Hi, we need a safety clip for NS 29/32 ground glass joints (ISO 383). Teaching and research labs keep losing joints when somebody catches a hose, and wire or tape is a nuisance. The clip has to go on a joint that's already put together, from the side with one straight push, and come off without taking the apparatus apart. The cone should then stay pressed home, and the joint mustn't come apart under a 50 N pull.

The glass is standard ware and we can't change it. The cone has a 26 mm tube and a 31 mm shoulder, whose back meets the tube about 4 mm above the socket's mouth. The socket's neck is 32 mm. Lips are 36 to 37 mm across, but anything from 5 to 10 mm tall, and one clip must suit them all. Both bearing faces slope about 15 degrees off square. Keep the clip within 80 mm across and 40 mm along the joint, because necks sit close together. Nobody should need more than 35 N to push it on, or 35 N a side to close it, and 15 N a finger should free it. It sits near warm glass at up to 90 °C, and gets rinsed with water and detergent and wiped with ethanol. Left open in a drawer, it shouldn't fall to bits.

It's a cheap product, sold in packs of ten, about 20,000 a year. We're a small plastics moulding shop. We can pay for moving side cores in one tool, not more, and assembly has to be a few seconds by hand with no bench tools.

## Design

**Two shoulders and a lip that varies**

The clip has to pull two glass faces toward each other: the back of the cone's shoulder and the underside of the socket's lip. The cone side is fixed, but the lip varies by 5 mm in height. A clip of fixed length made for a 10 mm lip would leave the cone 5 mm loose on a 5 mm lip. On a 1 in 10 taper that is a 0.5 mm gap in diameter, so fixed length is out.

A one-piece clip with a long spring between its ends could follow the lip. Suppose it presses with 10 N on the shortest lip and 35 N on the tallest. Its rate is then 25 N / 5 mm = 5 N/mm, and a 50 N pull on the short lip lifts the cone by 40 / 5 = 8 mm. A spring that soft doesn't secure anything. A threaded pair of rings would be stiff, but a closed ring can't go on from the side, and turning it is slow.

So I separate the two jobs. A ratchet takes up the lip height, and short, stiff springs do the clamping. There are two open collars, one behind the shoulder and one behind the lip. Two toothed arms on the cone collar pass through slots in the socket collar. Pinching finger tabs closes the ratchet, and pressing the arm tips toward the glass frees it.

**Rings that open sideways**

Both pieces are acetal. It is stiff, springs back, and tolerates water, detergent and ethanol. Polypropylene is softer and creeps more under a standing clamp load, and nylon changes size as it takes up water.

The cone collar's bore is 27 mm, on the 26 mm tube. The socket collar's is 32 mm, on the neck. Before edge rounding, the 31 mm shoulder has a 2 mm ledge to sit on, and a 36 mm lip has the same. The mouths, measured across their rounded throats, are 23.3 and 28.8 mm, so the rings spread by 2.7 and 3.2 mm to pass the glass. Flared 30 degree lead-ins start the spreading.

The back of each ring is the spring: 3.3 mm thick on the cone side, 4 mm on the socket side, and 6.7 mm along the axis. As a simple curved beam, the socket ring needs about 15 N at its jaws. With a 25 mm lever to the back and a section modulus of 6.7 × 4² / 6 = 17.9 mm³, that is 21 MPa, which is comfortable for acetal.

The same rings also clamp the joint. If the seat bore all round, the ring couldn't flex along the axis. I relieve it by 0.5 mm and leave three pads, one at the back and one on each jaw. I estimate about 0.12 mm of flex at the tabs for each newton on a tab pair.

**Teeth that stay in**

The arms' inner faces start 19.8 mm from the axis, 1.3 mm outside a 37 mm lip, which leaves room to press them in. The arms are 23.8 mm long and 3 mm thick over the teeth. Pitch is 1.4 mm, and the rounded gaps are 0.8 mm deep.

On a 7 mm lip the catches sit 14 mm down the arms. A 10 mm lip moves that to 17 mm, and opening the clip by 3 mm to fit it makes 20 mm. The last gap is at 22.4 mm, so the arms are still held by the tip teeth. Those teeth also keep an open clip together in a drawer.

A 1.4 mm step is coarse for rings this stiff: at 0.12 mm/N it could cost 12 N of the pinch. Smaller teeth would be fragile and hard to mould. Instead I set the two catches half a pitch apart, so that they click in turn every 0.7 mm.

Under a pull, the shoulder loads the ring well inside the line of the arms, so the open rings and wings twist and tilt the teeth. Square teeth could then ride off. Teeth and catches are therefore hooked by 15 degrees, so that a pull draws them together. The arms are also moulded splayed by 5 degrees, and each catch holds its arm in by 0.7 to 1.2 mm, more on taller lips. That preload keeps the teeth in mesh while a pinch twists the wings, up to about 22 N.

Because of the stagger, I let one arm carry the whole 50 N. The narrower arm has about 8.2 × 2.2 mm left behind a gap. Direct tension is 50 / 18 = 2.8 MPa. The load sits 1.5 mm off centre and adds 50 × 1.5 / 6.6 = 11 MPa. What gives under the pull is the rings and wings. The arm's strength isn't shown until the preload, the notch and 90 °C are in the sum.

Release loads the arm more. Pressing with 12 N near the tip puts 17.6 mm of lever on the first gap past the root ribs: 12 × 17.6 / 6.7 = 32 MPa, before the notch adds its share. Hence R0.25 in every gap, and an outer rib that ends on a tooth and not in a gap. The slot's inner wall stops an arm that is pressed too far.

The arms are 9.5 and 8.5 mm wide at the root, with slots to match. Turned the wrong way, the wide arm's 9.1 mm tip meets an 8.8 mm slot. The collars therefore go together only with both mouths facing the same way.

**One tool with slides, one without**

At 20,000 a year both pieces are injection moulded, drawn along the joint's axis. Outer walls have 1 degree of draft from a flat parting and the arms 0.5. The wings are cored out to a 2.8 mm web between 2.5 mm flanks, and no ring wall is thicker than 4 mm, so the mouldings cool evenly.

A row of hooked teeth can't leave the mould along the axis. The teeth run straight across the arms, so two forked slides draw out sideways along them. That uses up the one tool with side cores.

The socket collar must then do without. It can, because each slot has only one catch. A pin on the core forms the ramp, the cavity forms the hooked face, and they meet on the catch's rounded nose. The ramp runs out to the slot's mouth and doubles as the lead-in for the splayed arm.

Nothing is bought in. The gates are cut off and the mouldings left a day to shrink. The socket collar is laid seat up, the cone collar held over it with the mouths in line, and the arms pressed in to the first clicks.

**Against the brief**

- Size: met. 68.5 mm across the tabs, and 31.7 mm along the joint when fitted.
- Lips 5 to 10 mm tall, 36 to 37 mm across: met by geometry. The tabs stay 7.3 mm apart on the shortest lip, so a pinch always ends on the glass.
- On from the side, and in one piece when open: to be tested on mouldings. The mouths allow the push, and the tip teeth hold the open clip together.
- Push on, 35 N: to be tested; I estimate 22 N for both rings, and as much to pull the clip off sideways.
- Close, 35 N a side: to be tested; estimated 15 to 30 N. Above about 22 N the teeth may lift, and drop back as the hand lets go. More preload or stiffer wings are needed, so that no click is lost.
- Free, 15 N a finger: to be tested; estimated 10 to 12 N with no clamp load. This relies on the wing rolling with the arm. Half a 45 N clamp on the 15 degree hook adds 22.5 × tan 15° × 14 / 22.8 = 3.7 N before friction. That can miss the limit, and more preload or stiffer wings would add to it, so the hook must ease and the arms must bend more easily.
- Cone pressed home: to be tested. The estimate runs from 4 to 45 N, depending on where the lip height falls between clicks.
- 50 N pull: to be tested. I expect the catches to hold, but the cone may lift by about 1 mm, so the seal can open before the joint does. The 15 degree glass faces also wedge the rings open, with up to 50 × tan 15° = 13 N; whether they stay seated has to be worked out.
- 90 °C: to be tested. Estimates leave a third of the clamping force and a lift of 1.5 to 2 mm under 50 N, or 3 mm with creep. A third of 4 N is only 1.3 N, so the weakest clamp must rise and the rings and wings stiffen before release.
- Water, detergent, ethanol: met by the material. Bleach and strong acids make it brittle.
- Tooling limit and hand assembly: met. Only the cone collar's tool has slides, and one push by hand joins the two pieces. Cost: not costed.

The clip isn't a pressure fitting. 0.1 bar on a 29.2 mm bore pushes with 670 mm² × 0.01 MPa = 6.7 N, more than the weakest clamp I expect. That stays open: the buyer has yet to say whether the joints see such pressure. If they do, the clip needs a stronger spring.

design.py (build123d, millimetres) builds the pieces and their assembly, and ends with product, the parts list, where each made piece names the folder of its shop programs. Its other words: bodies: what moves as one, the first standing still; joins: how the copies of a body hold; joints: a tree, each at 0 in the pose drawn; after: joints that move first; holds_by: the pair that keeps a setting, or hand, or load; stops: copies that meet at the end of a range; order: each copy with the way it comes from, and how far; show: about six seconds of the product at work; stands: false if it is held, hung or bolted down; comes_out: pulls right out; prop: only held or worked on; limbs: a latch, tab or flap that bends as part of its piece; carries: the load of its use; yearly: how many are made in a year; spec: the ratings, loads, sizes and flows of such a product; aside: pushed off its place meanwhile.

FILE: design.py
"""Adjustable safety clip for NS 29/32 ground joints, fitted on a glass socket and cone."""

from math import degrees, radians, sqrt, tan

from build123d import *


# Ground joint NS 29/32 (ISO 383), taper 1 in 10
GROUND_D = 29.2
GROUND_L = 32
SMALL_D = GROUND_D - GROUND_L / 10

# The glass that the clip holds; it is not sold with the clip
GLASS_WALL = 1.7
GLASS_R = 1
RIM_R = 0.6
SOCKET_L = 127
SOCKET_TUBE_D = 32
WAIST_D = 29.4
WAIST_L = 6
WAIST_R = 8
NECK_D = 32  # under the lip
LIP_D = 36.5
LIP_L = 7  # at the neck
LIP_R = 2
CONE_L = 132
CONE_TUBE_D = 26
SHOULDER_D = 31
SHOULDER_AT = 4.2  # at the tube, from the wide end of the taper
BEVEL = 15  # degrees off square, under the lip and behind the shoulder
RUN_OUT = 1

# Both collars; heights count from the inner face of the tabs
SPAN = 68.5
TAB_T = 3.5
TAB_FROM = 26
TAB_TIP_W = 11
TAB_R = 5
WING_W = 20
RING_W = 6.7
JOG_L = 5
FLANK_T = 2.5
WEB_T = 2.8
LEAD_IN = 30  # degrees
RELIEF = 0.5  # between the three pads that bear on the glass
RELIEF_RIM = 1.2
RELIEF_RAMP = 30  # degrees
BACK_PAD_W = 6
JAW_PAD_L = 1  # back from the throat
CORNER_R = 1
ROOT_R = 2  # in the crease where a wing leaves the ring
EDGE_R = 0.5
BLEND_R = 4
PARTING = 2.3
DRAFT = 1

# Cone collar
CONE_RING_D = 33.6
CONE_BORE = 27
CONE_MOUTH = 23
CONE_BOW = 1.2
CONE_FLANK_FROM = 14
CONE_COLLAR_AT = 2.8  # from the socket's mouth

# Socket collar
SOCKET_RING_D = 40
SOCKET_BORE = 32
SOCKET_MOUTH = 28.5
SOCKET_BOW = 0.4
SOCKET_FLANK_FROM = 20
SOCKET_COLLAR_AT = 6.5  # from the socket's mouth

# Toothed arms
ARM_AT = 19.8
ARM_L = 23.8
ARM_T = 3  # over the teeth
FAR_ARM_W = 9.5
NEAR_ARM_W = 8.5  # narrower, so that the collars join only with their mouths in line
ARM_DRAFT = 0.5
SPLAY = 5  # degrees, as moulded and as drawn; once fitted, the catches hold the tips 1 further in
TIP_CHAMFER = 0.5
ARM_ROOT_R = 0.3
TEETH = 15
PITCH = 1.4
CREST = 0.2
GAP_DEPTH = 1.2  # to where the flanks would meet
TOOTH_R = 0.25  # in each gap, and on the nose of each catch
HOOK = 15  # degrees of undercut, so that a pull draws the teeth into the catches
RIB_T = 1.6
RIB_FROM = 18
RIB_TO = 24.5
RIB_IN_L = 5.5
RIB_OUT_L = 4  # it ends on a tooth, not in a gap

# Guides and catches
SLOT_PLAY = 0.3
SLOT_FROM = 18.3
GUIDE_WALL = 1.4
GUIDE_H = 5.2
GUIDE_TO = 27
CATCH_TOP = 2.5
CATCH_RAMP = 40  # degrees
PRELOAD = 1  # each catch stands so far into its arm, which keeps the teeth in mesh while a pinch twists the wings
CLICKS = 6  # from the tip tooth to the fitted place


def slope(angle):
    return tan(radians(angle))


def arm_point(down, out=0):
    """(y, z) on an arm: so far down from its root, and so far out from its inner face."""
    return ARM_AT + down * slope(SPLAY) + out, -down


# The point of a catch stands in the gap behind a tooth, hooked face on hooked face
OVERHANG = GAP_DEPTH / (1 / slope(HOOK) + slope(SPLAY))
CATCH_DOWN = ARM_L - (CLICKS + 1) * PITCH
CATCH_Y = arm_point(CATCH_DOWN, ARM_T - GAP_DEPTH)[0] - PRELOAD
CATCH_Z = CATCH_DOWN - CONE_COLLAR_AT - SOCKET_COLLAR_AT

# The catches stand half a pitch apart and click in turn
STAGGER = PITCH / 2
SLOTS = [(180, FAR_ARM_W, CATCH_Z + STAGGER / 2), (0, NEAR_ARM_W, CATCH_Z - STAGGER / 2)]
AXIS_Z = LIP_D / 2


def drafted(sketch, height, angle=DRAFT):
    """A prism on a level sketch that narrows away from it."""
    plane = Plane(sketch.center(), z_dir=(0, 0, height))
    with BuildPart() as prism:
        extrude(sketch, abs(height), dir=plane.z_dir)
        draft(prism.faces().filter_by(lambda f: abs(f.normal_at().Z) < 0.5), plane, angle)
    return prism.part


def profile(corners, plane):
    """A polygon from its corners (u, v) or (u, v, radius)."""
    with BuildSketch(plane) as sketch:
        Polygon(*[corner[:2] for corner in corners], align=None)
        for u, v, radius in (corner for corner in corners if len(corner) == 3):
            fillet(sketch.vertices().sort_by_distance((u, v))[0], radius)
    return sketch.sketch


def bar(corners, width, angle):
    """A (y, z) profile, so wide at z = 0; it narrows upward by a positive angle, downward by a negative one."""
    with BuildPart() as part:
        extrude(profile(corners, Plane.YZ), width / 2, both=True)
        draft(part.faces().filter_by(Plane.YZ), Plane.XY, angle)
    return part.part


def collar(ring_d, bore, mouth, bow, flank_from):
    """An open ring with two wings: axis Z, seat toward -Z, wings along Y, mouth toward +X."""
    with BuildSketch() as wings:
        side = [(TAB_TIP_W / 2, -SPAN / 2), (WING_W / 2, -TAB_FROM), (WING_W / 2, TAB_FROM), (TAB_TIP_W / 2, SPAN / 2)]
        Polygon(*side, *[(-x, -y) for x, y in side], align=None)
        fillet(wings.vertices(), TAB_R)

    with BuildSketch(Plane.XY.offset(PARTING)) as outline:
        Circle(ring_d / 2)
        split(bisect_by=Plane.YZ, keep=Keep.BOTTOM)
        add(wings.sketch)
        Circle(bore / 2, mode=Mode.SUBTRACT)
        # Mouth that snaps over the glass
        throat, flare = sqrt(bore**2 - mouth**2) / 2, mouth / 2 + WING_W * slope(LEAD_IN)
        Polygon((throat, -mouth / 2), (throat + WING_W, -flare), (throat + WING_W, flare), (throat, mouth / 2), align=None, mode=Mode.SUBTRACT)
        fillet([v for v in outline.vertices() if abs(v.Y) < ring_d / 2 and v.X > 0], CORNER_R)
        fillet([v for v in outline.vertices() if abs(v.Y) < ring_d / 2 and v.X < 0], ROOT_R)

    with BuildSketch(Plane.XY.offset(WEB_T)) as pockets:
        offset(wings.sketch, -FLANK_T)
        Circle(bore / 2 + WEB_T, mode=Mode.SUBTRACT)
        fillet([v for v in pockets.vertices() if abs(v.Y) < ring_d / 2], CORNER_R)

    with BuildSketch(Plane.XY.offset(bow + RELIEF)) as reliefs:
        Circle(ring_d / 2 - RELIEF_RIM)
        Rectangle(ring_d, BACK_PAD_W, mode=Mode.SUBTRACT)
        split(bisect_by=Plane.YZ.offset(throat - JAW_PAD_L), keep=Keep.BOTTOM)

    with BuildPart() as part:
        add([drafted(outline.sketch, RING_W), drafted(outline.sketch, -TAB_T)])

        # Side view: offset middle, sloping flanks, slightly tapered tabs
        with BuildSketch(Plane.YZ) as view:
            tab = flank_from + JOG_L
            side = [(flank_from, bow), (tab, 0), (SPAN, (SPAN - tab) * slope(DRAFT)), (SPAN, TAB_T), (TAB_FROM, TAB_T), (flank_from, bow + RING_W)]
            Polygon(*side, *[(-y, z) for y, z in reversed(side)], align=None)
            fillet([v for v in view.vertices() if abs(v.X) < SPAN], BLEND_R)
        extrude(amount=SPAN, both=True, mode=Mode.INTERSECT)
        rims = [e for f in part.faces() if abs(f.normal_at().Z) > 0.5 for e in f.edges()]
        fillet([e for e in rims if rims.count(e) == 1], EDGE_R)

        # The seat is relieved between three pads, at the back and on the jaws, so that the ring is the spring that keeps the cone seated
        add([drafted(relief, -RING_W, -RELIEF_RAMP) for relief in reliefs.sketch.faces()], mode=Mode.SUBTRACT)

        # The wings are cored out between their flanks
        add([drafted(pocket, RING_W, -DRAFT) for pocket in pockets.sketch.faces()], mode=Mode.SUBTRACT)
        floors = part.faces().filter_by(Plane.XY).filter_by_position(Axis.Z, WEB_T - 0.1, WEB_T + 0.1)
        fillet(floors.edges(), EDGE_R)
    return part.part


def make_cone_collar():
    # A broad tooth at the tip; the others have a ramp toward the tip, a hooked face toward the root and a round gap
    arm = [arm_point(-1, ARM_T), arm_point(-1), arm_point(ARM_L), arm_point(ARM_L, ARM_T)]
    for k in range(1, TEETH + 1):
        down = ARM_L - k * PITCH
        arm += [arm_point(down - OVERHANG, ARM_T), (*arm_point(down, ARM_T - GAP_DEPTH), TOOTH_R), arm_point(down - OVERHANG - PITCH + CREST, ARM_T)]
    rib = [(RIB_FROM, 1), arm_point(RIB_IN_L), arm_point(RIB_OUT_L, ARM_T), (RIB_TO, 1)]

    with BuildPart() as part:
        add(collar(CONE_RING_D, CONE_BORE, CONE_MOUTH, CONE_BOW, CONE_FLANK_FROM))
        for turn, width in ((0, FAR_ARM_W), (180, NEAR_ARM_W)):
            add(bar(arm, width, -ARM_DRAFT), rotation=(0, 0, turn))
            fillet(part.edges(Select.NEW), ARM_ROOT_R)
            add(bar(rib, RIB_T, -DRAFT), rotation=(0, 0, turn))
        chamfer(part.edges().group_by(Axis.Z)[0], TIP_CHAMFER)
    return part.part


def slot(turn, arm_w, catch_z):
    """The way of an arm through the socket collar: its outer wall is the catch, whose ramp is also the lead-in; its inner wall stops the pressed arm."""
    top, back = RING_W + 1, CATCH_Y + CATCH_TOP
    lean = top * slope(DRAFT)
    corners = [(SLOT_FROM - lean, 0), (CATCH_Y + catch_z * slope(CATCH_RAMP), 0), (CATCH_Y, catch_z, TOOTH_R),
               (back, catch_z - CATCH_TOP * slope(HOOK)), (back + lean, top), (SLOT_FROM, top)]
    return Rot(Z=turn) * bar(corners, arm_w + SLOT_PLAY, DRAFT)


def make_socket_collar():
    # A guide block round each slot
    root = SOCKET_BORE / 2 + 1
    guide = [(root, PARTING), (GUIDE_TO, PARTING), (GUIDE_TO, WEB_T), (CATCH_Y + 1, GUIDE_H), (root, GUIDE_H)]

    with BuildPart() as part:
        add(collar(SOCKET_RING_D, SOCKET_BORE, SOCKET_MOUTH, SOCKET_BOW, SOCKET_FLANK_FROM))
        for turn, width, catch_z in SLOTS:
            add(bar(guide, width + 2 * GUIDE_WALL, DRAFT), rotation=(0, 0, turn))
            add(slot(turn, width, catch_z), mode=Mode.SUBTRACT)
    return part.part


def make_socket():
    """NS 29/32 socket, its mouth at z = 0."""
    r, swell, lip = SOCKET_TUBE_D / 2, -GROUND_L - WAIST_L, -LIP_L + (LIP_D - NECK_D) / 2 * slope(BEVEL)
    wall = [(r, -SOCKET_L, RIM_R), (r, swell, WAIST_R), (WAIST_D / 2, -GROUND_L - RUN_OUT, WAIST_R), (NECK_D / 2, -LIP_L, RIM_R),
            (LIP_D / 2, lip, GLASS_R), (LIP_D / 2, 0, LIP_R), (GROUND_D / 2, 0, RIM_R), (SMALL_D / 2, -GROUND_L),
            (r - GLASS_WALL, swell, WAIST_R), (r - GLASS_WALL, -SOCKET_L, RIM_R)]
    with BuildPart() as part:
        revolve(profile(wall, Plane.XZ))
    return part.part


def make_cone():
    """NS 29/32 cone, the wide end of its taper at z = 0."""
    r, end, shoulder = CONE_TUBE_D / 2, CONE_L - GROUND_L, SHOULDER_AT - (SHOULDER_D - CONE_TUBE_D) / 2 * slope(BEVEL)
    wall = [(SMALL_D / 2, -GROUND_L, RIM_R), (GROUND_D / 2, 0), (GROUND_D / 2, RUN_OUT, GLASS_R), (SHOULDER_D / 2, 2 * RUN_OUT, GLASS_R),
            (SHOULDER_D / 2, shoulder, RIM_R), (r, SHOULDER_AT, GLASS_R), (r, end, RIM_R), (r - GLASS_WALL, end, RIM_R),
            (r - GLASS_WALL, SHOULDER_AT, GLASS_R), (GROUND_D / 2 - GLASS_WALL, 2 * RUN_OUT, GLASS_R), (SMALL_D / 2 - GLASS_WALL, -GROUND_L, RIM_R)]
    with BuildPart() as part:
        revolve(profile(wall, Plane.XZ))
    return part.part


if __name__ == "__main__":
    assembly = Compound(children=[
        Location((CONE_COLLAR_AT, 0, AXIS_Z), (0, 90, 0)) * make_cone_collar(),  # Cone collar-1
        Location((-SOCKET_COLLAR_AT, 0, AXIS_Z), (0, -90, 180)) * make_socket_collar(),  # Socket collar-1
        Location((0, 0, AXIS_Z), (0, 90, 0)) * make_socket(),  # Socket-1
        Location((0, 0, AXIS_Z), (0, 90, 0)) * make_cone(),  # Cone-1
    ])

BLUE = "#1a3590 plastic"
ARMS = {"far arm": 1, "near arm": -1}
BENDS_FROM = 5  # down an arm, in the first tooth gap past its ribs
BITE = 0.8  # of a catch in a rounded gap
RELEASE = 8.5  # degrees at which the teeth clear the catches by 0.3
PRESSED = {arm: RELEASE for arm in ARMS}
OPEN = 2 * PITCH + STAGGER / 2
CONE_OUT = GROUND_L + 3
CLIP_OFF = 30
PULL = 50
TAB = [CONE_COLLAR_AT + TAB_T, -(TAB_FROM + SPAN / 2) / 2, AXIS_Z]
TIP = [CONE_COLLAR_AT - ARM_L + 1, -arm_point(ARM_L - 1, ARM_T)[0], AXIS_Z]
BACK = [CONE_COLLAR_AT + CONE_BOW + RING_W / 2, 0, AXIS_Z + CONE_RING_D / 2]
TUBE = [CONE_L / 2, 0, AXIS_Z + CONE_TUBE_D / 2]
TEETH_ON_CATCH = ["Cone collar-1", "Socket collar-1"]
RINGS_ON_GLASS = [["Socket collar-1", "Socket-1"], ["Cone collar-1", "Cone-1"]]
TAPERS = ["Cone-1", "Socket-1"]


def bent(opening, lift=0):
    """The angle of an arm on its catch, with the collars so far open and the catch so far up a tooth."""
    return degrees((PRELOAD + opening * slope(SPLAY) + lift) / (CATCH_DOWN + opening))


def click(k, arm):
    """Half a pitch on, one arm rides over a crest and drops into its next gap."""
    opening = OPEN - k * STAGGER
    return [{"move": {"taper": opening, **dict.fromkeys(ARMS, bent(opening, BITE))}, "seconds": 0.5}, {"move": {arm: bent(opening)}, "seconds": 0.15}]


product = {
    "name": "Safety clip for NS 29/32 ground joints",
    "yearly": 20000,
    "pieces": {
        "Cone collar": {"folder": "cone_collar", "material": "acetal (POM)", "finish": BLUE},
        "Socket collar": {"folder": "socket_collar", "material": "acetal (POM)", "finish": BLUE},
        "Socket": {"bought": "ground socket NS 29/32", "material": "borosilicate glass 3.3", "finish": "clear", "grams": 52, "prop": True},
        "Cone": {"bought": "ground cone NS 29/32", "material": "borosilicate glass 3.3", "finish": "clear", "grams": 40, "prop": True},
    },
    # The socket collar can also slide back along its socket
    "bodies": {"socket collar": ["Socket collar-1", "Socket-1"], "cone": ["Cone-1"], "cone collar": ["Cone collar-1"]},
    # The clip comes off sideways as one, both rings spreading; that move has no joint
    "joins": [[*pair, "snap"] for pair in RINGS_ON_GLASS],
    "joints": [
        # The cone takes its collar along; in routine work the clip is taken off first
        {"name": "taper", "type": "slide", "on": "socket collar", "moves": "cone", "at": [0, 0, AXIS_Z], "axis": [1, 0, 0],
         "range": [0, CONE_OUT], "comes_out": True, "after": PRESSED, "holds_by": TEETH_ON_CATCH},
        # The teeth hold from six pitches open to three past 0 on a thinner lip; beyond them the collar slides free on the tube.
        # The arms are pressed only to open: in closing their ramps ride over the catches
        {"name": "ratchet", "type": "slide", "on": "cone", "moves": "cone collar", "at": [CONE_COLLAR_AT, 0, AXIS_Z], "axis": [1, 0, 0],
         "range": [0, CONE_L - GROUND_L], "comes_out": True, "after": PRESSED, "holds_by": TEETH_ON_CATCH},
    ],
    "stops": [{"joint": "ratchet", "at": 0, "between": ["Cone collar-1", "Cone-1"]}, {"joint": "taper", "at": 0, "between": TAPERS}],
    # A pressed arm swings about its root: its wing rolls with it, which halves the force of the arm alone
    "limbs": [{"name": arm, "of": "Cone collar-1", "box": [[-WING_W / 2, min(0, s * SPAN), -ARM_L - 1], [WING_W / 2, max(0, s * SPAN), -BENDS_FROM]],
               "at": [CONE_COLLAR_AT, s * arm_point(0, ARM_T / 2)[0], AXIS_Z], "axis": [0, 0, s], "range": [0, RELEASE]} for arm, s in ARMS.items()],
    # The joint goes in through the mouths while the clip stands open; the tabs are pinched after it
    "order": [
        {"put": ["Socket collar-1"]},
        {"put": ["Cone collar-1"], "from": [1, 0, 0], "travel": ARM_L},
        {"group": "joint", "steps": [{"put": ["Socket-1"]}, {"put": ["Cone-1"], "from": [1, 0, 0], "travel": CONE_OUT}]},
        {"put": ["@joint"], "from": [0, 0, -1], "travel": CLIP_OFF, "aside": {"Cone collar-1": [OPEN, 0, 0]}},
    ],
    "show": [{"move": PRESSED, "seconds": 0.6}, {"move": {"ratchet": OPEN}, "seconds": 0.8},
             {"move": {"far arm": bent(OPEN), "near arm": bent(OPEN, BITE)}, "seconds": 0.4}, {"move": {"ratchet": 0, "taper": OPEN}, "seconds": 1},
             *[step for k, arm in enumerate(2 * ["near arm", "far arm"], 1) for step in click(k, arm)], {"move": {"taper": 0}, "seconds": 0.6}],
    "carries": [{"on": ["Cone-1"], "newtons": PULL, "way": [1, 0, 0]}],
    "stands": False,  # it rides on glassware that a hand or a stand holds
    "spec": {
        "mates": [["Socket-1", "NS 29/32 socket"], ["Cone-1", "NS 29/32 cone"]],
        "wetted": ["Socket-1", "Cone-1"], "meets": ["water", "ethanol"], "range_c": [-20, 90],
        "loads": [{"on": "Cone-1", "newtons": PULL, "way": [1, 0, 0], "at": [CONE_L - GROUND_L, 0, AXIS_Z]}],
        "acts": [
            {"act": "ground joint", "joint": "taper", "from": CONE_OUT, "to": 0, "grip": "Cone-1", "at": TUBE, "hold": "Socket-1",
             "by": [TAPERS, "grease"], "curve": [[CONE_OUT, 0.2], [1, 0.5], [0, 10]], "source": "usual value"},
            {"act": "spring clamp on", "mate": "NS 29/32 joint", "from": CLIP_OFF, "to": 0, "grip": "Cone collar-1", "at": BACK, "hold": "Socket-1",
             "by": RINGS_ON_GLASS, "curve": [[CLIP_OFF, 0], [14, 0], [10.5, 22], [7.3, 13], [3, -3], [0, 0]], "source": "worked"},
            # On each tab pair, both at once or in turn: a click, then the rings flex on their pads, softly, up to the last click
            {"act": "pinch the tabs", "joint": "ratchet", "from": OPEN, "to": 0, "grip": "Cone collar-1", "at": TAB, "hold": "Socket collar-1",
             "by": [TEETH_ON_CATCH, *ARMS, *RINGS_ON_GLASS], "curve": [[OPEN, 5], [2.6, 6], [1.6, 12], [1.2, 3], [1, 6], [0, 16]], "source": "worked"},
            {"act": "press an arm's tip", "joint": "near arm", "from": bent(0), "to": RELEASE, "grip": "Cone collar-1", "at": TIP, "hold": "Socket-1",
             "by": ["near arm"], "curve": [[bent(0), 6], [RELEASE, 12]], "source": "worked"},
            # The finger and thumb that press both tips also push them back into the slots
            {"act": "draw the collars apart", "joint": "ratchet", "from": 0, "to": OPEN, "grip": "Cone collar-1", "at": TIP, "hold": "Socket collar-1",
             "by": [RINGS_ON_GLASS[1], "the pressed arms close the ring on the tube"], "curve": [[0, 1], [OPEN, 1]], "source": "worked"},
            {"act": "spring clamp off", "mate": "NS 29/32 joint", "from": 0, "to": CLIP_OFF, "grip": "Cone collar-1", "at": BACK, "hold": "Socket-1",
             "by": RINGS_ON_GLASS, "curve": [[0, 0], [1, 2], [4.2, 22], [7.3, 13], [12, -3], [14, 0], [CLIP_OFF, 0]], "source": "worked"},
            {"act": "ground joint apart", "joint": "taper", "from": 0, "to": CONE_OUT, "grip": "Cone-1", "at": TUBE, "hold": "Socket-1",
             "by": [TAPERS, "grease"], "curve": [[0, 10], [1, 0.5], [CONE_OUT, 0.2]], "source": "usual value"},
        ],
    },
}
